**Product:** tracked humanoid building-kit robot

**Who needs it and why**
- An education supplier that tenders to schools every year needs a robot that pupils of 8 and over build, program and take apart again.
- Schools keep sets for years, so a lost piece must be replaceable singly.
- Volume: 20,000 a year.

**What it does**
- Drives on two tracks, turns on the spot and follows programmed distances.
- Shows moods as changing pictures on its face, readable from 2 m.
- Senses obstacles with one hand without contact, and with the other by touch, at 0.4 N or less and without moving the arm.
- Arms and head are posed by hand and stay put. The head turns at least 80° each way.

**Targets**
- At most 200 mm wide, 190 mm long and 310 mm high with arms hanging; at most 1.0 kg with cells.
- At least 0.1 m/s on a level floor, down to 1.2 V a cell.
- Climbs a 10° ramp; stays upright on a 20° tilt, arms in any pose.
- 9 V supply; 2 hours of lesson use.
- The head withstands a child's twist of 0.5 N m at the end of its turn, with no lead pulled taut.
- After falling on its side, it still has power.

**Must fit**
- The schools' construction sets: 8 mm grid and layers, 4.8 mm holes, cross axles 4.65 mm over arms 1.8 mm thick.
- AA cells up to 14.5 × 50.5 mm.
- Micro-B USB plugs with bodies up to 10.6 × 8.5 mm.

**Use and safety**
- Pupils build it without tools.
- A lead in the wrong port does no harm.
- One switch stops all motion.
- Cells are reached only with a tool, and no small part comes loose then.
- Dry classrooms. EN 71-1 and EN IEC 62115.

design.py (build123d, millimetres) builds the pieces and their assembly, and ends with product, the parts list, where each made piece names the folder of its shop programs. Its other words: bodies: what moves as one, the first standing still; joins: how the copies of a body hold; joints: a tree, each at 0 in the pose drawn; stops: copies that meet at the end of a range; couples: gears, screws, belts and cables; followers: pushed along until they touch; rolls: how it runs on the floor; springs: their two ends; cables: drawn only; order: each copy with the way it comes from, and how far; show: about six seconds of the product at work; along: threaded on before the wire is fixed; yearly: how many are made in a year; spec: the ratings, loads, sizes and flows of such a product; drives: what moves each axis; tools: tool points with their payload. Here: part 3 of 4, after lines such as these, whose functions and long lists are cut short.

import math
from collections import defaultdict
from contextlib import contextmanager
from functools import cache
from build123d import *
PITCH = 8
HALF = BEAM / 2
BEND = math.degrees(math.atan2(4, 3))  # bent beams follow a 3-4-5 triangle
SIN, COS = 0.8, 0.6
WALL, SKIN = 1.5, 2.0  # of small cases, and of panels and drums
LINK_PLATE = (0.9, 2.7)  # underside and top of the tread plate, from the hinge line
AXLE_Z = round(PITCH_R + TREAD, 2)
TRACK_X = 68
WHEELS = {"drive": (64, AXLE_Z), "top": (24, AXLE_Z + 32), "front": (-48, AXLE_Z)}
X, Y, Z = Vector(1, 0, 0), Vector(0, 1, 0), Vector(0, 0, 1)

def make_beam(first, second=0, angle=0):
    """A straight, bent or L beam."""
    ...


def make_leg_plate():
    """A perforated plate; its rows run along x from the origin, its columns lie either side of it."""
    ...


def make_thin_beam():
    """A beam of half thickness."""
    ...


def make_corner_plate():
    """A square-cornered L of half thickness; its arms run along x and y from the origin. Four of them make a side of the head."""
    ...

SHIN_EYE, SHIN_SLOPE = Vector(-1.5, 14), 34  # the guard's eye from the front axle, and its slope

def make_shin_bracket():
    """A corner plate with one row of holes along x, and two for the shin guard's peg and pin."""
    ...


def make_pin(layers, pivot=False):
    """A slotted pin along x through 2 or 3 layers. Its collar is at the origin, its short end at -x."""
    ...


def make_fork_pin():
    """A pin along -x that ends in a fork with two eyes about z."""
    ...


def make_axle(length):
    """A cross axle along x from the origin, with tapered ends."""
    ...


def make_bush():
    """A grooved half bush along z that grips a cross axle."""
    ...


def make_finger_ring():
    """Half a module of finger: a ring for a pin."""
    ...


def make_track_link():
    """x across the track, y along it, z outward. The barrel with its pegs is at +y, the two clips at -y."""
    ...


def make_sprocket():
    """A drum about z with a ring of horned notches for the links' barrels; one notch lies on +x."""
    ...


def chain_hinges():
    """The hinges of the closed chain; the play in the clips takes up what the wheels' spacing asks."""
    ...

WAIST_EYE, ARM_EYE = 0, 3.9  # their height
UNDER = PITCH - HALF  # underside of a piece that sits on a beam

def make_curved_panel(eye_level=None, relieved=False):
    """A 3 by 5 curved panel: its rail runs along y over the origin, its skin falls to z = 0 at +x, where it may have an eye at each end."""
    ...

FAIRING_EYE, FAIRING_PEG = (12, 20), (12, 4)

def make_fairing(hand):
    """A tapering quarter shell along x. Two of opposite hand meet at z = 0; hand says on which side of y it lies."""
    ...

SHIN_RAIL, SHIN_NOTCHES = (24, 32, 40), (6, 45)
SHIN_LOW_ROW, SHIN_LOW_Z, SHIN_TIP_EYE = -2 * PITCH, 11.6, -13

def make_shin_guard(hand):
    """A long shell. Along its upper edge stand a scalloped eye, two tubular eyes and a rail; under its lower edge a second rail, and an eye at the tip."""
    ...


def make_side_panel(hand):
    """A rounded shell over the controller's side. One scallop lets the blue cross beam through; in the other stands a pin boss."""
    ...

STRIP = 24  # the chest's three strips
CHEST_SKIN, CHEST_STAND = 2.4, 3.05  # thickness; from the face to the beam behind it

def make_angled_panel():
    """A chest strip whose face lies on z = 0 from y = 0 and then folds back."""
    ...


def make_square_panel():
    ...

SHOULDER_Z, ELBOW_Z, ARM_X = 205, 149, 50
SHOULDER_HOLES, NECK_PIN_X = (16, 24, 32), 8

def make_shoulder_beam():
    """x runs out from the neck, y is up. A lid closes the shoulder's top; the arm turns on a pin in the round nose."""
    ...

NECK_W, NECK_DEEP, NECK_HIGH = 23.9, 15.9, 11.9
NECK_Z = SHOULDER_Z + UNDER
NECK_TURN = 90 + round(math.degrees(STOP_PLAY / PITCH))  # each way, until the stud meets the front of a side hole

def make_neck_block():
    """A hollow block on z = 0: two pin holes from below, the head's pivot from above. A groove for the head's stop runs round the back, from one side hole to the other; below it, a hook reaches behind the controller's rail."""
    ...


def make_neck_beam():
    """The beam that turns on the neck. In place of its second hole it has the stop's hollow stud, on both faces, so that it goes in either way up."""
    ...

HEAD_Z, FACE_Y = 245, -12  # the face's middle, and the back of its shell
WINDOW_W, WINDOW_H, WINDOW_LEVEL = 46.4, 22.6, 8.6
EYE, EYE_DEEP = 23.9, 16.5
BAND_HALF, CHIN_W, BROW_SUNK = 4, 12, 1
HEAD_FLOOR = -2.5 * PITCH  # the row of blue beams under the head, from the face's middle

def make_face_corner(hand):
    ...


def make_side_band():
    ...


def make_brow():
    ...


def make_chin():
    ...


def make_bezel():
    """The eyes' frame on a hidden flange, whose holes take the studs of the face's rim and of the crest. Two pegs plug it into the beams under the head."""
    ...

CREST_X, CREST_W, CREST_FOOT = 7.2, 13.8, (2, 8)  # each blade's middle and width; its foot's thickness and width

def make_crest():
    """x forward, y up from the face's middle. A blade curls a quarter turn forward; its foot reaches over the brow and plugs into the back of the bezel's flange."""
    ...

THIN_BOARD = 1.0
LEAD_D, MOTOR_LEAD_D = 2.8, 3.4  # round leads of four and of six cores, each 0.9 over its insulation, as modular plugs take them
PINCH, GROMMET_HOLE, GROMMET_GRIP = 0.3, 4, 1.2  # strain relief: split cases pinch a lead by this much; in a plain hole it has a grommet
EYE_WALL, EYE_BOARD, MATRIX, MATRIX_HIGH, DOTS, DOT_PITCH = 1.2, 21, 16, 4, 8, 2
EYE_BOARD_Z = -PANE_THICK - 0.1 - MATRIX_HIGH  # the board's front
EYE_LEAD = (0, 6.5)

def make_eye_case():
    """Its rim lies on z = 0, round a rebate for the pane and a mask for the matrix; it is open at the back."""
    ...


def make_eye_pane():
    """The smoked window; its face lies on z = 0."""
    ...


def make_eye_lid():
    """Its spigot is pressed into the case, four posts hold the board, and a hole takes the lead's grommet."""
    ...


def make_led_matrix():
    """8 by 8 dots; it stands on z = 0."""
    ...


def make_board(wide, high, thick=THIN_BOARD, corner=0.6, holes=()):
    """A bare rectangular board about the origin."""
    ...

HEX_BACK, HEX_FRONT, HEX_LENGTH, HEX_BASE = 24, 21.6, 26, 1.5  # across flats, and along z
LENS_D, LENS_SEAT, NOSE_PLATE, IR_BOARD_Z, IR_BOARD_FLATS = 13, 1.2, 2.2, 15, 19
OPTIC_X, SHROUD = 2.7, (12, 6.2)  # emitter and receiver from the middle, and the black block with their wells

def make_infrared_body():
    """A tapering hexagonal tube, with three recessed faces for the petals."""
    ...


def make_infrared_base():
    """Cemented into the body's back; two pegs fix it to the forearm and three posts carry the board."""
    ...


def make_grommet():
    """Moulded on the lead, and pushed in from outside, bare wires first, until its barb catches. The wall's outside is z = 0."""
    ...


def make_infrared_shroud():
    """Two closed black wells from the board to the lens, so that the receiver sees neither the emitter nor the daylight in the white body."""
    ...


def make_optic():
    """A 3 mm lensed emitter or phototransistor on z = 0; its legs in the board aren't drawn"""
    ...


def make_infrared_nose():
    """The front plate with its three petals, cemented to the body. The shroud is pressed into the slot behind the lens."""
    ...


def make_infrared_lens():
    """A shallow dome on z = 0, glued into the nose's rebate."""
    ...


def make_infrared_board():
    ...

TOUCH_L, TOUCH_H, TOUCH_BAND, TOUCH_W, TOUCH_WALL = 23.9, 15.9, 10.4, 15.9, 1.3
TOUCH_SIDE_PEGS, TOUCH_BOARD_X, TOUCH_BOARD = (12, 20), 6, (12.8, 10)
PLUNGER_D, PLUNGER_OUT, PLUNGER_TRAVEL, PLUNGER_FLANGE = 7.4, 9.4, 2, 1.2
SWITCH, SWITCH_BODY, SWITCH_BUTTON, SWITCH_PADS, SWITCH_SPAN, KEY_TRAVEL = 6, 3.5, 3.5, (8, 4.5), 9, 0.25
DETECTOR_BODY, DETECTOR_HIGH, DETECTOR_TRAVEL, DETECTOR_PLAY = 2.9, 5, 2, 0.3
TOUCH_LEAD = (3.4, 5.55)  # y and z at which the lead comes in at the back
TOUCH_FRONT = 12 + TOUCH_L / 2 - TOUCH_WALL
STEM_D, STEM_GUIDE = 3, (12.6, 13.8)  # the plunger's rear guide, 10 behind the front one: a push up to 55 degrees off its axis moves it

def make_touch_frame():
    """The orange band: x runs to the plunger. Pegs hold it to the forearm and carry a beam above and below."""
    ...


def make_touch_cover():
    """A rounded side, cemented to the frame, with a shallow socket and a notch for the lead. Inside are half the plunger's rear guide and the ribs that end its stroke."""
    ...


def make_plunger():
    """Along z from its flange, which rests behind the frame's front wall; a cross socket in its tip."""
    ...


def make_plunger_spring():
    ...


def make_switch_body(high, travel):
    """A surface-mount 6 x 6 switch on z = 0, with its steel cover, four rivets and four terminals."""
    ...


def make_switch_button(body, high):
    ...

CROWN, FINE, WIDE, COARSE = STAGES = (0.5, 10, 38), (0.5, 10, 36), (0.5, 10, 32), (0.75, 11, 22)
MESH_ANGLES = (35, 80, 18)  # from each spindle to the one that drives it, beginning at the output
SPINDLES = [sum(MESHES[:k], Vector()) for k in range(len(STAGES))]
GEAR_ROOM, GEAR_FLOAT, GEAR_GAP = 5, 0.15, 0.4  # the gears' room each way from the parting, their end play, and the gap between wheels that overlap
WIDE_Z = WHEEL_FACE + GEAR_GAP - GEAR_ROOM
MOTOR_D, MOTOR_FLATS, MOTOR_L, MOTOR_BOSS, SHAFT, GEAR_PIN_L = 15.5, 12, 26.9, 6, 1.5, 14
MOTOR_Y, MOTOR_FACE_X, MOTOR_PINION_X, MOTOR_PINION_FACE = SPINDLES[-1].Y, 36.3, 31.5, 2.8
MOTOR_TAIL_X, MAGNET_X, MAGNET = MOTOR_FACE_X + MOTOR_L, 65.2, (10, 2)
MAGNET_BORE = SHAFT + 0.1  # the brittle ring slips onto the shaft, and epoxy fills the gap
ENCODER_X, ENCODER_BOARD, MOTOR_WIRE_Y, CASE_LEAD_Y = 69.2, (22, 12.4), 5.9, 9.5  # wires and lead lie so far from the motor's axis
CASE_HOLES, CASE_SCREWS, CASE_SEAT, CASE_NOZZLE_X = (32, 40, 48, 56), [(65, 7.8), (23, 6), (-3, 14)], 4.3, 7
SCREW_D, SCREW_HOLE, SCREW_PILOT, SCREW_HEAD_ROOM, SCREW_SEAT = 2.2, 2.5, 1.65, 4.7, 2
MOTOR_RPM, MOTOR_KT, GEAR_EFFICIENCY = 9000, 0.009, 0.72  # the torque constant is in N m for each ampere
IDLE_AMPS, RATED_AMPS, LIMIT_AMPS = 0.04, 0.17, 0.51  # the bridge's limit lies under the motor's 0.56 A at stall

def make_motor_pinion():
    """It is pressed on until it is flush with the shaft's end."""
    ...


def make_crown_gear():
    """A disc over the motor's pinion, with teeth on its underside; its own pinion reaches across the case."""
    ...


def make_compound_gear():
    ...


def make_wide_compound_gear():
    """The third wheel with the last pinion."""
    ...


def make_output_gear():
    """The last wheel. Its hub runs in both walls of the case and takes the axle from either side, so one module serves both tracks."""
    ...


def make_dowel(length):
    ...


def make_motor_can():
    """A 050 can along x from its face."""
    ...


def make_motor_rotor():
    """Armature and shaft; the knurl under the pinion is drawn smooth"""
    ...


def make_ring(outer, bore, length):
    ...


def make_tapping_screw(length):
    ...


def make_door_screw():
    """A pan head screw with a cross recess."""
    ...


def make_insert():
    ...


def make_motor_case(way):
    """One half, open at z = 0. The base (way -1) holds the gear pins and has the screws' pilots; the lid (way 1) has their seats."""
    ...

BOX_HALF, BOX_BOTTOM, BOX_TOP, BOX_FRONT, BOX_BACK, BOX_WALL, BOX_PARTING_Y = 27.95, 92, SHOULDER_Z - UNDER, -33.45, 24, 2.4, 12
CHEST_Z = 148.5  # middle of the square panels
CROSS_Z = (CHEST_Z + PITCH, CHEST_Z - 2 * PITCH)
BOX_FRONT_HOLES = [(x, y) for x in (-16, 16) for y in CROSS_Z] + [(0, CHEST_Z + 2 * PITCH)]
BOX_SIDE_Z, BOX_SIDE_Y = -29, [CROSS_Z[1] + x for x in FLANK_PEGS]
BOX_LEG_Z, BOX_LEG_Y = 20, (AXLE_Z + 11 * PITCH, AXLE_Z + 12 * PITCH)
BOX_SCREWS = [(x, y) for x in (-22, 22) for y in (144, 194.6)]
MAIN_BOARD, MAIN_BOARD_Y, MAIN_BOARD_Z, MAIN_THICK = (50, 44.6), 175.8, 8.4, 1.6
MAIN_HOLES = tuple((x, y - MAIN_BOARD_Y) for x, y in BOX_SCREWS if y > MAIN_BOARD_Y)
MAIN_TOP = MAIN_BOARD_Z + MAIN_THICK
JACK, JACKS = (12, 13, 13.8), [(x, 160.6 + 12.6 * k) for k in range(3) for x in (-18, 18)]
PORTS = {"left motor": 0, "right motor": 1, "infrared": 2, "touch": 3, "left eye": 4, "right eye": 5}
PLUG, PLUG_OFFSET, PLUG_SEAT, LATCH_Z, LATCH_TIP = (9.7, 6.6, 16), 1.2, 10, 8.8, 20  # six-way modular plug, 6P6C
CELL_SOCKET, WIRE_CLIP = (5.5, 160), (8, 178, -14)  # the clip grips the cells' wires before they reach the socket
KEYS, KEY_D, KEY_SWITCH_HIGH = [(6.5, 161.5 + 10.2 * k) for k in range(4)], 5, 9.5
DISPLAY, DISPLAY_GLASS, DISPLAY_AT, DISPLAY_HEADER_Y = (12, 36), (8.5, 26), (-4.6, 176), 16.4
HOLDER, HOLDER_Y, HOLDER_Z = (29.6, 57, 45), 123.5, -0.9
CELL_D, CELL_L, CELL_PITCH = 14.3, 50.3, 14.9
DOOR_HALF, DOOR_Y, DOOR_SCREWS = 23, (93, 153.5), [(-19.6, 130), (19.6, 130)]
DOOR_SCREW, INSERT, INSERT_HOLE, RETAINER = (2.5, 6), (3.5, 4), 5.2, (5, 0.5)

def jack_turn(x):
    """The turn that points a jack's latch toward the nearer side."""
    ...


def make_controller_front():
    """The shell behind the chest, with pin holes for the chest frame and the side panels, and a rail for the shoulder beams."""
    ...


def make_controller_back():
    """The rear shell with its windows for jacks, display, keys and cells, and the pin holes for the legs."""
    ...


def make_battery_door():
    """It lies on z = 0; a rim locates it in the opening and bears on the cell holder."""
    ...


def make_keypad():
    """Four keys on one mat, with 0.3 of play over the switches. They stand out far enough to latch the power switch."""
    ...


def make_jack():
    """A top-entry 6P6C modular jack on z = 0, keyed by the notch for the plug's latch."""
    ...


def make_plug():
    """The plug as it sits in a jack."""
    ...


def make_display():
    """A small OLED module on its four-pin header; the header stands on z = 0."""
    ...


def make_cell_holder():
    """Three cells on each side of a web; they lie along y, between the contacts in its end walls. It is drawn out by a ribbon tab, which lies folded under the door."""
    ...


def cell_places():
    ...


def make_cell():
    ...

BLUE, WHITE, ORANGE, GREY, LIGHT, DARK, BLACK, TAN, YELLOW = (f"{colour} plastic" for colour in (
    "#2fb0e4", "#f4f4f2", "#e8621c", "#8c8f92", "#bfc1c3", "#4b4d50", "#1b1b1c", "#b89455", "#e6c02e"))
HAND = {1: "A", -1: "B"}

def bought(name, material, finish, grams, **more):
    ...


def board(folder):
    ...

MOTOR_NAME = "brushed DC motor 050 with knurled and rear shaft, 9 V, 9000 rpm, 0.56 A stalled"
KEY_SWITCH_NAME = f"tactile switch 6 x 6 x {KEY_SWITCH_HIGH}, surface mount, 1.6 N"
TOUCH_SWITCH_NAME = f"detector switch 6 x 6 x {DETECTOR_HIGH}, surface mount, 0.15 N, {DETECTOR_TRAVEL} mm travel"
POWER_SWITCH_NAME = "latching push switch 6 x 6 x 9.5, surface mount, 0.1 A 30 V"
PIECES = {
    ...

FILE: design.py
    "Touch board": board("touch_board"),
    "Motor can": bought(MOTOR_NAME, "steel", "zinc steel", 13),
    "Motor rotor": bought(MOTOR_NAME, "steel", "copper", 5),
    "Encoder magnet": bought(f"bonded ferrite ring magnet {MAGNET[0]} x {MAGNET_BORE} x {MAGNET[1]}, 6 poles", "ferrite", BLACK, 0.6),
    "Gear pin": {"bought": f"ISO2338 {SHAFT}x{GEAR_PIN_L}"},
    "Case screw": {"bought": "TAPPING 2.2x9.5"},
    "Door screw": {"bought": "ISO7045 M2.5x6"},
    "Door insert": {"bought": "INSERT M2.5x4"},
    "Retaining washer": bought("nylon retaining washer for M2.5, 5 x 0.5", "PA6", WHITE, 0.01),
    "Grommet": bought("strain-relief grommet for a 4 mm hole, moulded on the lead", "rubber", "black rubber", 0.05),
    "Emitter": bought("infrared LED 3 mm, 940 nm, 30 degrees, 1.3 V 100 mA", "epoxy", "clear", 0.15),
    "Receiver": bought("phototransistor SFH 309 FA, 3 mm, with daylight filter, 940 nm, 30 V", "epoxy", BLACK, 0.15),
    "LED matrix": bought("blue LED matrix 8 x 8, 16 x 16, surface mount, 3 V 20 mA", "epoxy", BLACK, 1.5, inside="#19d2ee plastic"),
    "Display": bought("OLED display module 0.91 inch, 128 x 32, I2C, 3.3 V", "glass", BLACK, 2.5),
    "Jack": bought("modular jack 6P6C, top entry, 1.5 A", "PBT", BLACK, 2),
    "Plug": bought("modular plug 6P6C with latch, for round cable, 1.5 A", "PC", "clear", 1),
    "Key switch": bought(KEY_SWITCH_NAME, "PA6", BLACK, 0.25),
    "Key button": bought(KEY_SWITCH_NAME, "pom", GREY, 0.05),
    "Power switch": bought(POWER_SWITCH_NAME, "PA6", BLACK, 0.25),
    "Power button": bought(POWER_SWITCH_NAME, "pom", GREY, 0.05),
    "Touch switch": bought(TOUCH_SWITCH_NAME, "PA6", BLACK, 0.25),
    "Touch button": bought(TOUCH_SWITCH_NAME, "pom", GREY, 0.05),
    "Cell holder": bought("battery holder 6 x AA, back to back, spring contacts, leads and pull tab, 9 V", "PP", BLACK, 16),
    "Cell": {"bought": "CELL AA", "material": "steel", "finish": "zinc steel", "grams": 23},
}


# ======================================================================================================================
# The building instructions: each call places one copy and notes its step, its body and its joins
# ======================================================================================================================
places, bodies, joins, order = defaultdict(list), defaultdict(list), [], []
open_steps, open_bodies = [order], ["frame"]
SIDES = {"left": 1, "right": -1}
TRAVEL = 200


def level(row):
    """Height of a row of holes in the legs and tracks."""
    return AXLE_Z + PITCH * row


def at(point, x=None, y=None, z=None, side=1):
    """A place, from a point and two of the piece's axes as they lie on the robot's left; side -1 mirrors all three."""
    point, x, y, z = (None if v is None else Vector(Vector(v).X * side, Vector(v).Y, Vector(v).Z) for v in (point, x, y, z))
    return Location(Plane(origin=point, x_dir=y.cross(z) if x is None else x, z_dir=x.cross(y) if z is None else z))


def handed(piece, point, x, y, z, side):
    """The one of a mirrored pair of pieces whose skin lies toward y, and its place."""
    return f"{piece} {HAND[round(z.cross(x).dot(y)) * side]}", at(point, x=x, z=z, side=side)


def listed(way):
    return [round(v, 4) + 0 for v in way]

def step(copies, way, **joined):
    """Notes that copies come in from way, and what the first is joined to."""
    open_steps[-1].append({"put": list(copies), **({} if way is None else {"from": listed(way), "travel": TRAVEL})})
    joins.extend([copies[0], other, how] for how, others in joined.items() for other in others)


def name_copy(piece, place, body=None):
    places[piece].append(place)
    copy = f"{piece}-{len(places[piece])}"
    bodies[body or open_bodies[-1]].append(copy)
    return copy


def put(piece, place, way=None, body=None, **joined):
    copy = name_copy(piece, place, body)
    step([copy], way, **joined)
    return copy


def pins(holder, points, way, layers=2, side=1, through=False, kind="pin"):
    """Pushes pins into the holder from way, up to their collars at the points; through: long end first."""
    way = Vector(way.X * side, way.Y, way.Z)
    across = Z if abs(way.Z) < 0.9 else X
    spots = [at((x * side, y, z), x=-way if through else way, y=across.cross(way)) for x, y, z in points]
    copies = [name_copy(f"Short {kind}" if layers == 2 else f"Long {kind}", spot) for spot in spots]
    step(copies, way)
    joins.extend([copy, holder, "press" if through else "snap"] for copy in copies)
    return copies


@contextmanager
def group(name, way=None, body=None):
    """What is put inside is built aside, and then comes in as one from way."""
    steps = []
    open_steps.append(steps)
    open_bodies.append(body or open_bodies[-1])
    yield
    open_steps.pop(), open_bodies.pop()
    open_steps[-1].append({"group": name, "steps": steps})
    step([f"@{name}"], way)


def join(copy, **joined):
    joins.extend([copy, other, how] for how, others in joined.items() for other in others)


BOX = at((0, BOX_PARTING_Y, 0), x=-X, y=Z)
JACK_PLACES = [BOX * Location((x, y, MAIN_TOP), (0, 0, jack_turn(x))) for x, y in JACKS]


def build_controller():
    with group("controller"):
        back = put("Controller back", BOX)
        for spot in DOOR_SCREWS:
            put("Door insert", BOX * Pos(*spot, BOX_BACK), Y, press=[back])  # set with heat
        put("Keypad", BOX, -Y)
        with group("main board", -Y):
            main = put("Main board", BOX * Pos(0, MAIN_BOARD_Y, MAIN_BOARD_Z))
            jacks = [put("Jack", spot, Y, solder=[main]) for spot in JACK_PLACES]
            for k, key in enumerate(KEYS):
                kind = "Key" if k else "Power"
                step([name_copy(f"{kind} {part}", BOX * Location((*key, MAIN_TOP), (0, 0, 90))) for part in ("switch", "button")], Y, solder=[main])
            put("Display", BOX * Pos(*DISPLAY_AT, MAIN_TOP), Y, solder=[main])
        front = put("Controller front", BOX, -Y)
        step([name_copy("Case screw", BOX * Location((*spot, MAIN_BOARD_Z - SCREW_SEAT), (180, 0, 0))) for spot in BOX_SCREWS], -Y)
        with group("cells", Y):
            holder = BOX * Pos(0, HOLDER_Y, HOLDER_Z)
            put("Cell holder", holder)
            for k, (x, _, z) in enumerate(cell_places()):
                way = (-1) ** k
                put("Cell", holder * Location((x, -way * CELL_L / 2, z), (-90 * way, 0, 0)), -X * math.copysign(1, x))
        step([name_copy("Retaining washer", BOX * Pos(*spot, BOX_BACK)) for spot in DOOR_SCREWS], Y)
        put("Battery door", BOX * Pos(0, 0, BOX_BACK), Y)
        step([name_copy("Door screw", BOX * Pos(*spot, BOX_BACK + SKIN)) for spot in DOOR_SCREWS], Y)
    return front, back, jacks


HIP_X, PLATE_Y, CALF_X, HEEL_TOP = 32, 24, 16, level(4.5)
REAR_Y = PLATE_Y + PITCH


def build_leg(name, s, back, crossing):
    """Plate, front beam, hip beam and heel; crossing holds the cross beams, once they are there."""
    mounts = pins(back, [(HIP_X - 4, BOX_PARTING_Y + BOX_LEG_Z, z) for z in BOX_LEG_Y], X, side=s)
    with group(f"{name} leg", X * s):
        plate = put("Leg plate", at((HIP_X, PLATE_Y, level(0)), x=Z, z=X, side=s))
        join(plate, snap=mounts)
        low = pins(plate, [(HIP_X, 12, level(3))], -Y, side=s)
        high = pins(plate, [(HIP_X, 12, level(row)) for row in (5, 6)], -Y, 3, side=s)
        front = put("Dark beam 13", at((HIP_X, PITCH, level(0)), x=Z, z=X, side=s), -Y, snap=low, press=high)
        put("Hip beam", at((HIP_X, 0, level(5)), x=Z, y=-Y, side=s), -Y, snap=high)
        heel = pins(plate, [(HIP_X, REAR_Y + 4, level(3))], Y, side=s)
        put(*handed("Grey fairing", (FAIRING_X, REAR_Y + 4, HEEL_TOP), -Z, X, Y, s), Y, snap=heel)
        put("Fork pin", at((HIP_X + 4, REAR_Y, level(10)), x=X, z=Y, side=s), X * s, snap=[plate])
        ends = pins(plate, [(HIP_X - 4, REAR_Y, level(row)) for row in (1, 7)], -X, side=s) + pins(front, [(HIP_X - 4, PITCH, level(8))], -X, side=s)
    if not crossing:
        spots = [("Grey beam 7", REAR_Y, 1), ("Dark beam 7", REAR_Y, 7), ("Dark beam 7", PITCH, 8)]
        crossing += [put(piece, at((-24, y, level(row)), x=X, z=Y), -X) for piece, y, row in spots]
    for beam, end in zip(crossing, ends):
        join(beam, snap=[end])
    return plate, front


def build_calves_and_waist(crossing):
    for s in SIDES.values():
        pin = pins(crossing[1], [(CALF_X, REAR_Y + 4, level(7))], Y, 3, side=s)
        beam = put("Blue beam 3", at((CALF_X, REAR_Y + PITCH, level(6)), x=Z, z=Y, side=s), Y, press=pin)
        put("Calf panel", at((CALF_X, REAR_Y + PITCH, level(7)), x=X, z=Y, side=s), Y, snap=pin, press=[beam])
    pin = pins(crossing[2], [(0, 4, level(8))], -Y)
    put("Waist panel", at((0, PITCH, level(8)), x=-Z, z=-Y), -Y, snap=pin, press=[crossing[2]])


def wheel_phase(wheel):
    """The direction from a wheel's axis to a hinge of the chain that lies in one of its notches."""
    held = [point for point, on in chain_hinges() if on == wheel]
    toward = (held[len(held) // 2] - Vector(*WHEELS[wheel])).normalized()
    return Vector(0, toward.X, toward.Y)


MOTOR_X = HIP_X + 1.5 * PITCH
MODULES = {s: at((MOTOR_X * s, *WHEELS["drive"]), x=-Y, y=Z) for s in SIDES.values()}


def build_motor(name, s, mounts):
    """The motor module is built up in its base. Returns the case's outer half, the motor's two parts and the gears from the pinion on."""
    module, spoke, lid_side = MODULES[s], wheel_phase("drive"), -X
    on_shaft = lambda x, turn=0: module * at((x, MOTOR_Y, 0), x=Z.rotate(Axis.X, turn), z=X)
    turns = [math.degrees(math.atan2(spoke.Z, -spoke.Y))]
    for line, (_, pinion, wheel) in zip(MESH_ANGLES + (0,), STAGES[::-1]):  # from the output back, a pinion's gap faces each wheel's tooth
        turns.append(line + 180 - (turns[-1] - line) * wheel / pinion + 180 / pinion)
    on_spindle = lambda k, z: module * Location(SPINDLES[k] + Z * z, (0, 0, turns[k]))
    with group(f"{name} motor", X * s):
        base = put("Motor base", module)
        for k in (1, 2, 3):
            put("Gear pin", on_spindle(k, -GEAR_PIN_L / 2), lid_side, press=[base])
        second = put("Compound gear", on_spindle(2, -GEAR_ROOM), lid_side, f"{name} gear 2")
        third = put("Wide compound gear", on_spindle(1, WIDE_Z), lid_side, f"{name} gear 3")
        output = put("Output gear", on_spindle(0, 0), lid_side, f"{name} drive")
        with group(f"{name} motor and pinion", lid_side):
            seat = module * Pos(MOTOR_FACE_X, MOTOR_Y)
            can, rotor = name_copy("Motor can", seat), name_copy("Motor rotor", seat, f"{name} rotor")
            step([can, rotor], None)
            pinion = put("Motor pinion", on_shaft(MOTOR_PINION_X, turns[4]), Y, f"{name} rotor", press=[rotor])
            put("Encoder magnet", on_shaft(MAGNET_X), -Y, f"{name} rotor", glue=[rotor])  # epoxy paste on the degreased shaft; a nest holds the ring centred and flush with its end
        crown = put("Crown gear", on_spindle(3, 0), lid_side, f"{name} gear 1")
        put("Encoder board", module * at((ENCODER_X + THIN_BOARD, MOTOR_Y, 0), x=Y, z=-X), lid_side)
        lid = put("Motor lid", module, lid_side)
        step([name_copy("Case screw", module * Pos(*spot, CASE_SEAT)) for spot in CASE_SCREWS], lid_side)
    inner, outer = (lid, base)[::s]
    join(inner, snap=mounts)
    return outer, [can, rotor], [pinion, crown, second, third, output]


INNER_X, OUTER_X, SHIN_X = TRACK_X - 12, TRACK_X + 12, 48
SHIN_PIN = Vector(SHIN_X - 4, *WHEELS["front"]) + (0, SHIN_EYE.X, SHIN_EYE.Y)
AXLE_END = OUTER_X + HALF
AXLES = {"front": ("Axle 5", 39.9), "top": ("Axle 4", 31.9), "drive": ("Drive axle", 47.9)}
SLOPE = Vector(0, SIN, COS)


def build_shin(s, bracket, pin):
    """The guard with its blue strip goes onto the orange bracket from between the legs."""
    eye, along, across = SHIN_PIN, Y.rotate(Axis.X, SHIN_SLOPE), Z.rotate(Axis.X, SHIN_SLOPE)
    with group(f"shin {HAND[s]}", -X * s):
        guard = put(*handed("Shin guard", eye, along, across, -X, s), snap=pin, press=[bracket])
        pins(guard, [eye + along * SHIN_RAIL[1] + across * SHIN_LOW_ROW - X * PITCH], X, side=s)
        put("Blue thin beam", at(eye + X * 2 + along * PITCH, x=along, z=X, side=s), X * s, press=[guard])
    order[-1] = {"put": order[-1]["put"], "path": [listed(-X * s * 1.5 * PITCH), listed(-Y * TRAVEL)]}


CLOSING_LINK = 23  # the chain is closed on the free run of its front slope


def build_chain(s):
    """Each link is clipped down onto the one before. The last goes into the gap on edge and is rocked flat, which clips both its ends."""
    hinges = [Vector(TRACK_X * s, point.X, point.Y) for point, _ in chain_hinges()]
    spots = [at((a + b) / 2, x=-X, y=(b - a).normalized()) for a, b in zip(hinges, hinges[1:] + hinges[:1])]
    links = []
    for spot in spots[CLOSING_LINK:] + spots[:CLOSING_LINK]:
        links.append(put("Track link", spot, spot.z_axis.direction, snap=links[-1:]))
    join(links[-1], snap=links[:1])
    order[-1]["turn"] = {"at": listed((spot * Pos(0, 0, LINK_PLATE[0] / 2)).position), "axis": listed(X), "angle": 90}


def build_track(name, s, plate, front):
    """The frame is stacked outward from the leg; then the chain is clipped round the wheels."""
    out = X * s
    row = lambda x, *ys: [(x, y, AXLE_Z) for y in ys]
    rail = lambda piece, x, y, way=out, **joined: put(piece, at((x, y, AXLE_Z), x=Y, z=X, side=s), way, **joined)
    ell = lambda x: at((x, PLATE_Y, level(5)), x=-Z, y=Y, side=s)
    first = pins(front, row(36, 8), X, 3, s) + pins(plate, row(36, 16), X, 3, s)
    mounts = pins(front, [(36, PITCH, level(1))], X, side=s) + pins(plate, [(36, PLATE_Y, level(1))], X, side=s)
    stay = pins(plate, [(36, PLATE_Y, level(5))], X, side=s)
    sole = rail("Dark beam 7", 40, -16, press=first)
    second = pins(sole, row(44, 0, 24), X, 3, s)
    rail("Blue beam 7", 48, -16, snap=first, press=second)
    case, motor, gears = build_motor(name, s, mounts)
    tie = lambda piece, x, **joined: put(piece, at((x, PLATE_Y - PITCH, level(5)), x=Y, z=X, side=s), out, **joined)
    stay = pins(tie("Dark beam 2", 40, snap=stay), [(44, PLATE_Y - PITCH, level(5))], X, side=s)
    stays = pins(tie("Blue beam 2", 48, snap=stay), [(52, PLATE_Y, level(5))], X, side=s) + pins(case, [(52, REAR_Y, level(1))], X, side=s)
    put("Grey L beam", ell(INNER_X), out, snap=stays)
    with group(f"{name} inner rail", out):
        inner = rail("Orange beam 11", INNER_X, -48, None, snap=second)
        bracket = put("Shin bracket", at((SHIN_X, *WHEELS["front"]), x=Y, y=Z, side=s), -out, snap=pins(inner, row(SHIN_X + 4, -40, -32), -X, side=s))
        shin_pin = pins(bracket, [SHIN_PIN], -X, side=s)
    build_shin(s, bracket, shin_pin)
    third = pins(inner, row(60, -16, 8), X, side=s)
    middle = rail("Grey beam 7", 64, -16, snap=third)
    fourth = pins(middle, row(68, -8, 0, 16, 24), X, 3, s)
    rail("Grey beam 7", 72, -16, press=fourth)
    sprockets = []
    for wheel, (axle_name, length) in AXLES.items():
        centre, spoke = Vector(0, *WHEELS[wheel]), wheel_phase(wheel)
        with group(f"{name} {wheel} wheel", out, f"{name} {wheel}"):
            axle = put(axle_name, at(centre + X * (AXLE_END - length), x=X, y=spoke, side=s))
            sprockets.append(put("Sprocket", at(centre + X * TRACK_X, x=spoke, z=X, side=s), out, press=[axle]))
            for way in (1, -1):
                put("Bush", at(centre + X * (TRACK_X + 5.95 * way), x=spoke, z=X, side=s), out * way, press=[axle])
    join(axle, press=gears[-1:])
    rail("Orange beam 7", OUTER_X, -48, snap=fourth[:2])
    with group(f"{name} outer rail", out):
        outer = rail("Grey beam 7", OUTER_X, 16, None, snap=fourth[2:])
        put("Grey L beam", ell(OUTER_X), Z, snap=pins(outer, [(OUTER_X, y, level(0.5)) for y in (32, 40)], Z, side=s))
    build_chain(s)
    return {"motor": motor, "gears": gears, "sprocket": sprockets[-1]}


CROSS_Y = BOX_PARTING_Y + BOX_FRONT - UNDER
POSTS_Y = CROSS_Y - PITCH
CHEST_Y = POSTS_Y - HALF - CHEST_STAND


def build_shoulders(front):
    """The two orange beams on the controller's rail, and the neck across them."""
    beams, feet = {}, []
    for s in SIDES.values():
        held = pins(front, [(x, 4, SHOULDER_Z) for x in SHOULDER_HOLES[:2]], -Y, side=s)
        beams[s] = put("Shoulder beam", at((0, 0, SHOULDER_Z), x=X, y=Z, side=s), -Y, snap=held)
        feet += pins(beams[s], [(NECK_PIN_X, 0, SHOULDER_Z + 4)], Z, side=s)
    return beams, put("Neck block", Pos(0, 0, NECK_Z), Z, snap=feet)


def build_chest(front):
    """The side panels, two cross beams, the upright beams in front of them, and the nine panels."""
    upright = lambda x, y, z: at((x, y, z), x=Z, z=Y)
    for s in SIDES.values():
        put(*handed("Side panel", (BOX_HALF + 0.05, BOX_PARTING_Y + BOX_SIDE_Z, CROSS_Z[1]), Z, -Y, X, s), X * s, press=[front])
    studs = pins(front, [(x, CROSS_Y + 4, z) for x, z in BOX_FRONT_HOLES], -Y)
    upper = put("Blue beam 9", at((-32, CROSS_Y, CROSS_Z[0]), x=X, z=Y), -Y, snap=studs[0:4:2])
    lower = put("Grey beam 7", at((-24, CROSS_Y, CROSS_Z[1]), x=X, z=Y), -Y, snap=studs[1:4:2])
    emblem = put("Dark beam 3", upright(0, CROSS_Y, CHEST_Z + 2 * PITCH), -Y, snap=studs[4:])
    carriers = {}
    for x in (0, STRIP, -STRIP):
        held = [pins(beam, [(x, CROSS_Y - 4, z)], -Y)[0] for beam, z in zip((upper, lower), CROSS_Z)]
        if not x:
            carriers[x] = put("Dark beam 6", upright(0, POSTS_Y, CHEST_Z - 4 * PITCH), -Y, snap=held)
            continue
        s = x // STRIP
        end = pins(upper, [(HIP_X, CROSS_Y - 4, CROSS_Z[0])], -Y, side=s)
        with group(f"chest side {HAND[s]}", -Y):
            carriers[x] = put("Blue beam 9", upright(x, POSTS_Y, CHEST_Z - 4 * PITCH), snap=held)
            tie = pins(carriers[x], [(HIP_X - 4, POSTS_Y, CHEST_Z + 2 * PITCH)], X, side=s)
            knee = Vector(HIP_X, POSTS_Y, CHEST_Z + 5 * PITCH)
            with group(f"chest beam {HAND[s]}", X * s):
                bent = put("Chest beam", at((HIP_X, POSTS_Y, CHEST_Z), x=Z, y=Y, side=s), snap=tie + end)
                slant = pins(bent, [knee - X * 4 + SLOPE * PITCH * k for k in (1, 2)], -X, side=s)
                put("Dark beam 2", at(knee - X * PITCH + SLOPE * PITCH, x=SLOPE, z=X, side=s), -X * s, snap=slant)
    for x, carrier in carriers.items():
        top, square, bottom = ("Blue",) * 3 if x else ("Grey", "Orange", "White")
        put(f"{top} angled panel", at((x, CHEST_Y + PITCH * (not x), CHEST_Z + STRIP / 2), y=Z, z=-Y), -Y, press=[carrier if x else emblem])
        put(f"{square} square panel", at((x, CHEST_Y, CHEST_Z), y=Z, z=-Y), -Y, press=[carrier])
        put(f"{bottom} angled panel", at((x, CHEST_Y, CHEST_Z - STRIP / 2), y=-Z, z=-Y), -Y, press=[carrier])


FORWARD, UPWARD = Vector(0, -SIN, -COS), Vector(0, -COS, SIN)  # along the forearm, and square to it
WRIST, CORE_X = 52, ARM_X + PITCH


def forearm(x, along, up=0):
    return Vector(x, 0, ELBOW_Z) + FORWARD * along + UPWARD * up


INFRARED = at(forearm(CORE_X, WRIST), y=UPWARD, z=FORWARD)
TOUCH = at(forearm(-ARM_X, WRIST, -PITCH / 2), x=FORWARD, y=UPWARD)


def build_infrared_hand(inner, through_pin):
    """A second panel closes the forearm; the sensor plugs into the beam's end and the panel's eye."""
    panel = put("Forearm back panel", at(forearm(ARM_X, 32), x=X, z=-UPWARD), -UPWARD, snap=through_pin, press=[inner])
    with group("infrared sensor", FORWARD):
        base = put("Infrared base", INFRARED, press=[inner, panel])
        put("Grommet", INFRARED * Pos(0, 0, HEX_BASE - GROMMET_GRIP), -FORWARD)
        with group("infrared board", FORWARD):
            card = put("Infrared board", INFRARED * Pos(0, 0, IR_BOARD_Z))
            for piece, side in (("Emitter", -1), ("Receiver", 1)):
                put(piece, INFRARED * Pos(side * OPTIC_X, 0, IR_BOARD_Z + THIN_BOARD), FORWARD, solder=[card])
        body = put("Infrared body", INFRARED, FORWARD, glue=[base])
        with group("infrared nose", FORWARD):
            nose = put("Infrared nose", INFRARED, glue=[body])
            put("Infrared lens", INFRARED * Pos(0, 0, HEX_LENGTH + LENS_SEAT), FORWARD, glue=[nose])
            put("Infrared shroud", INFRARED, -FORWARD, press=[nose])


def build_touch_hand(inner, through_pin):
    """Three beams under the forearm carry the touch sensor, between two white beams, and the two fingers beside it."""
    along = lambda x: TOUCH * at((x, 0, 0), x=Y, z=X)
    lying = lambda x: at(forearm(x, 16, -PITCH), x=FORWARD, z=X, side=-1)
    under = put("Dark beam 5", lying(ARM_X), -UPWARD, snap=through_pin + pins(inner, [forearm(ARM_X, 16, -4)], -UPWARD, side=-1))
    ties = pins(under, [forearm(ARM_X + 4, run, -PITCH) for run in (24, 40)], X, 3, -1)
    put("Dark beam 5", lying(CORE_X), -X, press=ties)
    outer = put("White beam 5", lying(CORE_X + PITCH), -X, press=ties)
    with group("touch sensor", FORWARD):
        frame = put("Touch frame", TOUCH, press=[inner, under])
        with group("plunger"):
            put("Plunger", along(TOUCH_FRONT), None, "plunger")
            put("Plunger spring", along(STEM_GUIDE[1]), -FORWARD)
        open_steps[-1][-1]["path"] = [listed(-FORWARD * (PLUNGER_OUT + TOUCH_WALL + 0.1)), [30, 0, 0]]
        with group("touch switch", X):
            card = put("Touch board", along(TOUCH_BOARD_X))
            step([name_copy("Touch switch", along(TOUCH_BOARD_X + THIN_BOARD)), name_copy("Touch button", along(TOUCH_BOARD_X + THIN_BOARD), "touch button")], FORWARD, solder=[card])
        put("Touch cover", TOUCH, -X, glue=[frame])
        put("Touch cover", TOUCH * Rot(180, 0, 0), X, glue=[frame])
        for way in (1, -1):
            put("White beam 3", TOUCH * at((4, 12 * way, 0), x=X, z=Y), UPWARD * way, press=[frame])
    x = CORE_X + PITCH
    lower = pins(outer, [forearm(x, WRIST, -PITCH)], FORWARD, 3, side=-1)
    knuckle = put("White beam 2", at(forearm(x, WRIST + 4, -PITCH), x=UPWARD, z=FORWARD, side=-1), FORWARD, press=lower)
    upper = pins(knuckle, [forearm(x, WRIST + PITCH)], FORWARD, side=-1)
    for up, pin in ((-PITCH, lower), (0, upper)):
        put("Yellow finger ring", at(forearm(x, WRIST + 10, up), x=X, z=FORWARD, side=-1), FORWARD, press=pin)
        put("White finger ring", at(forearm(x, WRIST + 14, up), x=X, z=FORWARD, side=-1), FORWARD, snap=pin)


def build_arm(name, s, shoulder):
    """The hand's lead is laid along the arm before the last panels close over it. Returns the pivot pin and the beam that turns on it, at the shoulder and at the elbow."""
    out, middle, cap = X * s, ELBOW_Z + 3 * PITCH, (ARM_X - FAIRING_EYE[0], 0, SHOULDER_Z - 12)
    pivot = pins(shoulder, [(CORE_X - 4, 0, SHOULDER_Z)], X, 3, s, through=True, kind="pivot pin")
    with group(f"{name} arm", out, f"{name} upper arm"):
        core = put("Dark beam 8", at((CORE_X, 0, ELBOW_Z), x=Z, z=X, side=s))
        elbow = pins(core, [(CORE_X - 4, 0, ELBOW_Z)], -X, side=s, kind="pivot pin")
        held = pins(core, [(CORE_X - 4, 0, ELBOW_Z + PITCH * k) for k in (1, 5)], -X, side=s)
        inner = put("Blue beam 6", at((ARM_X, 0, ELBOW_Z + PITCH), x=Z, z=X, side=s), -out, snap=held)
        panel_pin = pins(inner, [(ARM_X, -4, middle)], -Y, 3, s, through=True)
        put("White curved panel", at((ARM_X, 0, middle), x=X, z=-Y, side=s), -Y, snap=panel_pin, press=[inner])
        half = put(*handed("Blue fairing", cap, X, Z, -Y, s), -Y, press=[inner])
        cap_pin = pins(half, [(ARM_X, 0, cap[2] + FAIRING_EYE[1])], Y, side=s)
        with group(f"{name} forearm", -out, f"{name} forearm"):
            spine = put("Blue beam 7", at(forearm(ARM_X, 0), x=FORWARD, z=X, side=s))
            pin = pins(spine, [forearm(ARM_X, 32, 4)], UPWARD, 3, s, through=True)
            build_hand = build_infrared_hand if s > 0 else build_touch_hand
            build_hand(spine, pin)
            put("Blue curved panel", at(forearm(ARM_X, 32), x=X, z=UPWARD, side=s), UPWARD, snap=pin, press=[spine])
        put("Arm back panel", at((ARM_X, 0, middle), x=X, z=Y, side=s), Y, snap=panel_pin, press=[inner])
        put(*handed("Blue fairing", cap, X, Z, Y, s), Y, snap=cap_pin, press=[inner])
    return {"shoulder": [pivot[0], core], "elbow": [elbow[0], spine]}


FACE = at((0, FACE_Y, HEAD_Z), x=X, y=Z)
EYES = [FACE * Pos(x, 0, WINDOW_LEVEL - 0.05) for x in (-12, 12)]


HEAD_BACK, FAIRING_X = 2 * PITCH, 12  # the row of holes across the back of the head, and the hems of crown and cheeks from its middle


def build_head_side(name, s, floor, rear):
    """Four corner plates pinned into a block on the rear beam, with a blue fairing above and a white one below."""
    x = FAIRING_X + FAIRING_EYE[1]
    layer = lambda k: at((x, HEAD_BACK, HEAD_Z + 4 * k - 6), x=-X, y=-Y, side=s)
    feet = floor + pins(rear, [(2 * PITCH, HEAD_BACK, HEAD_Z - PITCH)], Z, side=s)
    with group(f"{name} head side", Z):
        second = put("Corner plate", layer(1), press=feet)
        ties = pins(second, [(x, y, HEAD_Z) for y in (-PITCH, HEAD_BACK)], Z, side=s, through=True)
        lower = [put("Corner plate", layer(0), -Z, press=ties + feet), second]
        upper = [put("Corner plate", layer(k), Z, press=ties) for k in (2, 3)]
    for piece, plates, way in (("Blue fairing", upper, Z), ("White fairing", lower, -Z)):
        pin = pins(plates[0], [Vector(x, 0, HEAD_Z) + way * PITCH], way, side=s, through=True)
        join(plates[1], press=pin)
        put(*handed(piece, Vector(FAIRING_X, FACE_Y, HEAD_Z) + way * PITCH, Y, X, way, s), way, snap=pin)


def build_head(neck):
    """Three blue beams turn on the neck. They carry the rear beam with the head's sides, two stops behind the eyes, and the face."""
    pivot, top = pins(neck, [(0, 0, NECK_Z + NECK_HIGH + 0.05)], Z, kind="pivot pin"), HEAD_Z + HEAD_FLOOR + 4
    lying = lambda x: at((x, HEAD_BACK, top - 4), x=-Y, z=Z)
    with group("head", Z, "head"):
        middle = put("Neck beam", lying(0))
        tie = pins(middle, [(4, PITCH, top - 4)], X, 3, through=True)
        floor = {s: put("Blue beam 4", lying(PITCH * s), X * s, snap=tie) for s in SIDES.values()}
        posts = {s: pins(beam, [(PITCH, HEAD_BACK, top)], Z, 3, s) for s, beam in floor.items()}
        rear = put("Dark beam 5", at((-2 * PITCH, HEAD_BACK, top + 4), x=X, z=Z), Z, snap=pins(middle, [(0, HEAD_BACK, top)], Z), press=posts[1] + posts[-1])
        for name, s in SIDES.items():
            put("Dark beam 2", at((PITCH * s, 0, top + 4), x=Z, z=Y), Z, snap=pins(floor[s], [(PITCH, 0, top)], Z, side=s))
            build_head_side(name, s, posts[s], rear)
        with group("face", -Y):
            bezel = put("Bezel", FACE, press=floor.values())
            for turn in (0, 180):
                for piece in ("Face corner A", "Face corner B", "Side band"):
                    put(piece, FACE * Rot(0, 0, turn), -Y, press=[bezel])
            put("Brow", FACE, -Y, press=[bezel])
            for s in SIDES.values():
                put("Chin", FACE * Pos(CHIN_W / 2 * s), -Y, press=[bezel])
                put("Crest", FACE * at((CREST_X * s, 0, 0), x=Z, y=Y), Y, press=[bezel])
            for k, eye in enumerate(EYES):
                with group(f"eye {k + 1}", Y):
                    case = put("Eye case", eye)
                    put("Eye pane", eye, -Y, glue=[case])
                    with group(f"eye board {k + 1}", Y):
                        card = put("Eye board", eye * Location((0, 0, EYE_BOARD_Z), (0, 180, 0)))
                        put("LED matrix", eye * Pos(0, 0, EYE_BOARD_Z), -Y, solder=[card])
                    with group(f"eye lid {k + 1}", Y):
                        put("Eye lid", eye, press=[case])
                        put("Grommet", eye * Pos(*EYE_LEAD, -EYE_DEEP), Y)
    return [pivot[0], middle]


box_front, box_back, jacks = build_controller()
cross_beams = []
legs = {name: build_leg(name, s, box_back, cross_beams) for name, s in SIDES.items()}
build_calves_and_waist(cross_beams)
tracks = {name: build_track(name, s, *legs[name]) for name, s in SIDES.items()}
shoulder_beams, neck_block = build_shoulders(box_front)
build_chest(box_front)
arms = {name: build_arm(name, s, shoulder_beams[s]) for name, s in SIDES.items()}
neck_friction = build_head(neck_block)
for jack, spot in zip(jacks, JACK_PLACES):
    put("Plug", spot, Y, snap=[jack])

if __name__ == "__main__":
    def copies(piece, shape):
        return [place * shape for place in places[piece]]

    assembly = Compound(children=[
        *copies("Short pin", make_pin(2)),  # Short pin
        *copies("Long pin", make_pin(3)),  # Long pin
        *copies("Short pivot pin", make_pin(2, pivot=True)),  # Short pivot pin
        *copies("Long pivot pin", make_pin(3, pivot=True)),  # Long pivot pin
        *copies("Dark beam 2", make_beam(2)),  # Dark beam 2
        *copies("Dark beam 3", make_beam(3)),  # Dark beam 3
        *copies("Dark beam 5", make_beam(5)),  # Dark beam 5
        *copies("Dark beam 6", make_beam(6)),  # Dark beam 6
        *copies("Dark beam 7", make_beam(7)),  # Dark beam 7
        *copies("Dark beam 8", make_beam(8)),  # Dark beam 8
        *copies("Dark beam 13", make_beam(13)),  # Dark beam 13
        *copies("Grey beam 7", make_beam(7)),  # Grey beam 7
        *copies("Blue beam 2", make_beam(2)),  # Blue beam 2
        *copies("Blue beam 3", make_beam(3)),  # Blue beam 3
        *copies("Blue beam 4", make_beam(4)),  # Blue beam 4
        *copies("Blue beam 6", make_beam(6)),  # Blue beam 6
        *copies("Blue beam 7", make_beam(7)),  # Blue beam 7
        *copies("Blue beam 9", make_beam(9)),  # Blue beam 9
        *copies("Orange beam 7", make_beam(7)),  # Orange beam 7
        *copies("Orange beam 11", make_beam(11)),  # Orange beam 11
        *copies("White beam 2", make_beam(2)),  # White beam 2
        *copies("White beam 3", make_beam(3)),  # White beam 3
        *copies("White beam 5", make_beam(5)),  # White beam 5
        *copies("Hip beam", make_beam(4, 6, BEND)),  # Hip beam
        *copies("Chest beam", make_beam(6, 4, BEND)),  # Chest beam
        *copies("Grey L beam", make_beam(5, 3, 90)),  # Grey L beam
        *copies("Blue thin beam", make_thin_beam()),  # Blue thin beam
        *copies("Leg plate", make_leg_plate()),  # Leg plate
        *copies("Shin bracket", make_shin_bracket()),  # Shin bracket
        *copies("Axle 5", make_axle(AXLES["front"][1])),  # Axle 5
        *copies("Axle 4", make_axle(AXLES["top"][1])),  # Axle 4
        *copies("Drive axle", make_axle(AXLES["drive"][1])),  # Drive axle
        *copies("Bush", make_bush()),  # Bush
        *copies("Sprocket", make_sprocket()),  # Sprocket
        *copies("Track link", make_track_link()),  # Track link
        *copies("White curved panel", make_curved_panel()),  # White curved panel
        *copies("Blue curved panel", make_curved_panel()),  # Blue curved panel
        *copies("Calf panel", make_curved_panel(relieved=True)),  # Calf panel
        *copies("Waist panel", make_curved_panel(WAIST_EYE)),  # Waist panel
        *copies("Arm back panel", make_curved_panel(ARM_EYE)),  # Arm back panel
        *copies("Forearm back panel", make_curved_panel(ARM_EYE)),  # Forearm back panel
        *copies("Fork pin", make_fork_pin()),  # Fork pin
        *copies("Blue fairing A", make_fairing(1)),  # Blue fairing A
        *copies("White fairing A", make_fairing(1)),  # White fairing A
        *copies("Grey fairing A", make_fairing(1)),  # Grey fairing A
        *copies("Shin guard A", make_shin_guard(1)),  # Shin guard A
        *copies("Side panel A", make_side_panel(1)),  # Side panel A
        *copies("Face corner A", make_face_corner(1)),  # Face corner A
        *copies("Blue fairing B", make_fairing(-1)),  # Blue fairing B
        *copies("White fairing B", make_fairing(-1)),  # White fairing B
        *copies("Grey fairing B", make_fairing(-1)),  # Grey fairing B
        *copies("Shin guard B", make_shin_guard(-1)),  # Shin guard B
        *copies("Side panel B", make_side_panel(-1)),  # Side panel B
        *copies("Face corner B", make_face_corner(-1)),  # Face corner B
        *copies("Blue angled panel", make_angled_panel()),  # Blue angled panel
        *copies("Grey angled panel", make_angled_panel()),  # Grey angled panel
        *copies("White angled panel", make_angled_panel()),  # White angled panel
        *copies("Blue square panel", make_square_panel()),  # Blue square panel
        *copies("Orange square panel", make_square_panel()),  # Orange square panel
        *copies("Shoulder beam", make_shoulder_beam()),  # Shoulder beam
        *copies("Neck block", make_neck_block()),  # Neck block
        *copies("Neck beam", make_neck_beam()),  # Neck beam
        *copies("Corner plate", make_corner_plate()),  # Corner plate
        *copies("Bezel", make_bezel()),  # Bezel
        *copies("Side band", make_side_band()),  # Side band
        *copies("Brow", make_brow()),  # Brow
        *copies("Chin", make_chin()),  # Chin
        *copies("Crest", make_crest()),  # Crest
        *copies("Eye case", make_eye_case()),  # Eye case
        *copies("Eye lid", make_eye_lid()),  # Eye lid
        *copies("Eye pane", make_eye_pane()),  # Eye pane
        *copies("Infrared body", make_infrared_body()),  # Infrared body
        *copies("Infrared base", make_infrared_base()),  # Infrared base
        *copies("Infrared nose", make_infrared_nose()),  # Infrared nose
        *copies("Infrared shroud", make_infrared_shroud()),  # Infrared shroud
        *copies("Touch frame", make_touch_frame()),  # Touch frame
        *copies("Touch cover", make_touch_cover()),  # Touch cover
        *copies("Plunger", make_plunger()),  # Plunger
        *copies("Controller front", make_controller_front()),  # Controller front
        *copies("Controller back", make_controller_back()),  # Controller back
        *copies("Battery door", make_battery_door()),  # Battery door
        *copies("Infrared lens", make_infrared_lens()),  # Infrared lens
        *copies("Keypad", make_keypad()),  # Keypad
        *copies("Plunger spring", make_plunger_spring()),  # Plunger spring
        *copies("Yellow finger ring", make_finger_ring()),  # Yellow finger ring

        *copies("White finger ring", make_finger_ring()),  # White finger ring
        *copies("Motor base", make_motor_case(-1)),  # Motor base
        *copies("Motor lid", make_motor_case(1)),  # Motor lid
        *copies("Motor pinion", make_motor_pinion()),  # Motor pinion
        *copies("Crown gear", make_crown_gear()),  # Crown gear
        *copies("Compound gear", make_compound_gear()),  # Compound gear
        *copies("Wide compound gear", make_wide_compound_gear()),  # Wide compound gear
        *copies("Output gear", make_output_gear()),  # Output gear
        *copies("Main board", make_board(*MAIN_BOARD, MAIN_THICK, 2.5, MAIN_HOLES)),  # Main board
        *copies("Encoder board", make_board(*ENCODER_BOARD)),  # Encoder board
        *copies("Eye board", make_board(EYE_BOARD, EYE_BOARD)),  # Eye board
        *copies("Infrared board", make_infrared_board()),  # Infrared board
        *copies("Touch board", make_board(*TOUCH_BOARD)),  # Touch board
        *copies("Motor can", make_motor_can()),  # Motor can
        *copies("Motor rotor", make_motor_rotor()),  # Motor rotor
        *copies("Encoder magnet", make_ring(MAGNET[0], MAGNET_BORE, MAGNET[1])),  # Encoder magnet
        *copies("Gear pin", make_dowel(GEAR_PIN_L)),  # Gear pin
        *copies("Case screw", make_tapping_screw(9.5)),  # Case screw
        *copies("Door screw", make_door_screw()),  # Door screw
        *copies("Door insert", make_insert()),  # Door insert
        *copies("Retaining washer", make_ring(RETAINER[0], DOOR_SCREW[0], RETAINER[1])),  # Retaining washer
        *copies("Grommet", make_grommet()),  # Grommet
        *copies("Emitter", make_optic()),  # Emitter
        *copies("Receiver", make_optic()),  # Receiver
        *copies("LED matrix", make_led_matrix()),  # LED matrix
        *copies("Display", make_display()),  # Display
        *copies("Jack", make_jack()),  # Jack
        *copies("Plug", make_plug()),  # Plug
        *copies("Key switch", make_switch_body(SWITCH_BODY, KEY_TRAVEL)),  # Key switch
        *copies("Key button", make_switch_button(SWITCH_BODY, KEY_SWITCH_HIGH)),  # Key button
        *copies("Power switch", make_switch_body(SWITCH_BODY, KEY_TRAVEL)),  # Power switch
        *copies("Power button", make_switch_button(SWITCH_BODY, KEY_SWITCH_HIGH)),  # Power button
        *copies("Touch switch", make_switch_body(DETECTOR_BODY, DETECTOR_TRAVEL)),  # Touch switch
        *copies("Touch button", make_switch_button(DETECTOR_BODY, DETECTOR_HIGH)),  # Touch button
        *copies("Cell holder", make_cell_holder()),  # Cell holder
        *copies("Cell", make_cell()),  # Cell
    ])


# ======================================================================================================================
# Motion and wiring
# ======================================================================================================================
RATIO = math.prod(wheel / pinion for _, pinion, wheel in STAGES)
# A shoulder has no stop: the arm swings up, over and down behind, until the hand meets the track or the fork pin. The elbow swings between the upper arm's panels.
SHOULDER_RANGES, ELBOW_RANGE = {"left": [-305, 28], "right": [-302, 30]}, [-37, 143]
LEVEL, RAISED = -90, -140


def hinge(name, on, moves, point, axis, **more):
    return {"name": name, "type": "hinge", "on": on, "moves": moves, "at": listed(point), "axis": listed(axis), **more}


def slide(name, moves, travel):
    """A part of the touch sensor that is pushed in along the forearm."""
    return {"name": name, "type": "slide", "on": "right forearm", "moves": moves, "at": listed(TOUCH.position), "axis": listed(-FORWARD), "range": [0, travel]}


joints, couples, drives = [], [], []
for name, s in SIDES.items():
    track = tracks[name]
    joints.append(hinge(f"{name} track", "frame", f"{name} drive", (TRACK_X * s, *WHEELS["drive"]), X))
    joints += [hinge(f"{name} {wheel} idler", "frame", f"{name} {wheel}", (TRACK_X * s, *WHEELS[wheel]), X) for wheel in ("front", "top")]
    train = [f"{name} rotor"] + [f"{name} gear {k}" for k in (1, 2, 3)]
    joints.append(hinge(train[0], "frame", train[0], (MODULES[s] * Pos(MOTOR_FACE_X, MOTOR_Y)).position, Y))
    joints += [hinge(body, "frame", body, (MODULES[s] * Pos(spindle)).position, X) for body, spindle in zip(train[1:], SPINDLES[::-1])]
    couples += [{"follows": body, "drive": after, "ratio": -wheel / pinion, "between": track["gears"][k:k + 2]}
                for k, (body, after, (_, pinion, wheel)) in enumerate(zip(train, train[1:] + [f"{name} track"], STAGES))][::-1]
    rated, peak = (round(MOTOR_KT * (amps - IDLE_AMPS) * RATIO * GEAR_EFFICIENCY, 3) for amps in (RATED_AMPS, LIMIT_AMPS))
    drives.append({"joint": f"{name} track", "by": track["motor"], "rated": rated, "peak": peak, "speed": round(6 * MOTOR_RPM / RATIO), "brake": False})  # speed: without load
    joints.append(hinge(f"{name} shoulder", "frame", f"{name} upper arm", (CORE_X * s, 0, SHOULDER_Z), X, range=SHOULDER_RANGES[name], holds_by=arms[name]["shoulder"]))
    joints.append(hinge(f"{name} elbow", f"{name} upper arm", f"{name} forearm", (ARM_X * s, 0, ELBOW_Z), X, range=ELBOW_RANGE,
                        after={f"{name} shoulder": LEVEL}, holds_by=arms[name]["elbow"]))
joints.append(hinge("neck", "frame", "head", (0, 0, NECK_Z + NECK_HIGH), Z, range=[-NECK_TURN, NECK_TURN], holds_by=neck_friction))
joints += [slide("touch", "plunger", PLUNGER_TRAVEL), slide("touch click", "touch button", DETECTOR_TRAVEL)]


def lead(d, finish, *points):
    """A cable through points (body, place, heading)."""
    return {"d": d, "finish": finish, "through": [[body, listed(Vector(point)), listed(Vector(way).normalized())] for body, point, way in points]}


def from_plug(port):
    """Where a cable leaves the plug in that jack."""
    return "frame", (JACK_PLACES[port] * Pos(0, PLUG_OFFSET, JACK[2] - PLUG_SEAT + PLUG[2])).position, Y


def motor_lead(s, port):
    """Down beside the battery door, behind the calf, into the back of the motor case and over the motor to its board."""
    plug, inside = from_plug(port), lambda x: ("frame", (MODULES[s] * Pos(x, MOTOR_Y + CASE_LEAD_Y)).position, -Y)
    return lead(MOTOR_LEAD_D, "black plastic", plug, ("frame", plug[1] + (4 * s, 14, -14), (0.3 * s, 0, -1)), ("frame", (24 * s, 60, 112), (-0.1 * s, 0.2, -1)), ("frame", (20 * s, 68, 76), (0.1 * s, 0.2, -1)),
                ("frame", (32 * s, 71, 57), (s, 0, -0.45)), inside(CASE_NOZZLE_X), inside(MOTOR_FACE_X), inside(ENCODER_X))


def hand_lead(name, s, port, *inside):
    """From a slack bow behind the controller into the shoulder cap, down inside the arm's panels and round the back of the elbow."""
    plug, upper, lower = from_plug(port), f"{name} upper arm", f"{name} forearm"
    way = [("frame", (31.5, 52, 189), (0, -1, 0.1)), ("frame", (31.3, 18, 194.5), (0.1, -1, 0.2)),
           (upper, (40, 8.4, 198), (1, -0.2, 0.45)), (upper, (ARM_X, 7, 201.8), (1, 0, -0.1)), (upper, (CORE_X, 6.4, 193), -Z), (upper, (CORE_X, 6.4, ELBOW_Z + 2), -Z),
           (lower, (CORE_X, -2, ELBOW_Z - 7.6), (0, -1, -0.05)), (lower, forearm(CORE_X, 21), FORWARD)]
    mirrored = lambda v: Vector(Vector(v).X * s, Vector(v).Y, Vector(v).Z)
    return lead(LEAD_D, "black plastic", plug, ("frame", plug[1] + (0, 10, 0), Y), ("frame", (plug[1] + (31.5 * s, 0, 189)) / 2 + Y * 42, (s, 0, 1)),
                *[(body, mirrored(point), mirrored(heading)) for body, point, heading in way], *[(lower, point, FORWARD) for point in inside])


def eye_lead(s, port):
    """From the eye's back over the corner plates, out of the back of the head, and in a loop behind the controller that is still slack at both of the neck's stops."""
    plug = from_plug(port)
    inside = lambda z: (EYES[s > 0] * Pos(*EYE_LEAD, z)).position
    return lead(LEAD_D, "black plastic", plug, ("frame", plug[1] + (-3 * s, 13, -11), (-0.2 * s, 0.3, -1)), ("frame", (13 * s, 69, 161), Y), ("frame", (13 * s, 83, 176), Z),
                ("frame", (8 * s, 50, 226), (-0.1 * s, -0.7, 1)),
                ("head", (6 * s, 32, HEAD_Z + 6), (0, -1, 0.7)), ("head", (10 * s, HEAD_BACK, HEAD_Z + 10.2), (0.25 * s, -1, -0.1)), ("head", inside(-EYE_DEEP - 2), -Y), ("head", inside(EYE_BOARD_Z - THIN_BOARD), -Y))


def motor_wires(s):
    """From the motor's two tabs to the encoder board."""
    spot = lambda x, y: ("frame", (MODULES[s] * Pos(x, MOTOR_Y + y)).position, -Y)
    return [lead(0.8, f"{colour} plastic", spot(MOTOR_TAIL_X, y), spot(ENCODER_X, y)) for colour, y in (("red", MOTOR_WIRE_Y), ("black", -MOTOR_WIRE_Y))]


def cell_wires():
    """From the front of the cell holder, in a loop that lets the holder come right out, through the clip to the plug under the main board."""
    spot = lambda *point: (BOX * Pos(*point)).position
    front, (plug_x, plug_y), (clip_x, clip_y, clip_z) = HOLDER_Z - HOLDER[2] / 2, CELL_SOCKET, WIRE_CLIP
    return [lead(1.2, f"{colour} plastic", ("frame", spot(0.7 * x - 3.2, 149.5, front), -Y), ("frame", spot(0.7 * x - 3.2, 154, front - 4.5), Z),
                 ("frame", spot(x - 12, 176, -19), (0, 0.3, 1)), ("frame", spot(-2, 190, 0.65 * x - 16), -X),
                 ("frame", spot(clip_x, clip_y, clip_z - 2.2 + 0.65 * x), -Z), ("frame", spot(plug_x + x, plug_y + 5, -13 + 0.65 * x), (0, 0.6, -1)), ("frame", spot(plug_x + x, plug_y, MAIN_BOARD_Z - 7), Y))
            for colour, x in (("red", -1), ("black", 1))]


# Supply rails
#   VM, 9 V, 1.4 A at most: six AA cells, two 1.2 mm wires, 2 A resettable fuse, reverse diode, and a MOSFET that the power switch turns on.
#       Switching it off is the stop: it cuts both drives. A 9 V suppressor takes what the motors generate when the robot is pushed.
#   +5V, 0.6 A: step-down converter from VM, for all six ports.  +3V3, 0.1 A: linear regulator from +5V, for the logic.
# All ports have one pin-out, so a lead in the wrong jack does no harm: 2 is +5V, 5 is ground, 3 and 4 are signals behind 470 ohms.
# Pins 1 and 6 carry a bridge's outputs on the two motor ports and are open on the others; only the motors' leads have these two cores.
# Loads, each on a lead with a latching 6P6C plug, soldered into its board
#   left and right motor, 0.17 A running: one bridge of the DRV8833 each (1.5 A), which limits it to 0.51 A and brakes by shorting the winding.
#       The processor reads each bridge's current and stops a stalled motor; failing that, a resettable fuse on the encoder board trips at 0.42 A.
#   left and right encoder, two Hall latches each: timer inputs, in the motor's lead
#   left and right eye, 0.2 A fully lit: HT16K33 on the eye board, with a data line each and a common clock
#   infrared sensor: one output for the emitter (45 mA), one analogue input, read with the emitter on and off.  touch sensor: one input.
cables = [motor_lead(1, PORTS["left motor"]), motor_lead(-1, PORTS["right motor"]), eye_lead(1, PORTS["left eye"]), eye_lead(-1, PORTS["right eye"]),
          hand_lead("left", 1, PORTS["infrared"], (INFRARED * Pos(0, 0, IR_BOARD_Z)).position),
          hand_lead("right", -1, PORTS["touch"], (TOUCH * Pos(-8, *TOUCH_LEAD)).position, (TOUCH * Pos(2.8, *TOUCH_LEAD)).position),
          *motor_wires(1), *motor_wires(-1), *cell_wires()]


def roll(turns):
    """So many turns of the sprockets forward."""
    return {"left track": 360 * turns, **{f"{name} {wheel} idler": 360 * turns for name in SIDES for wheel in ("front", "top")}}
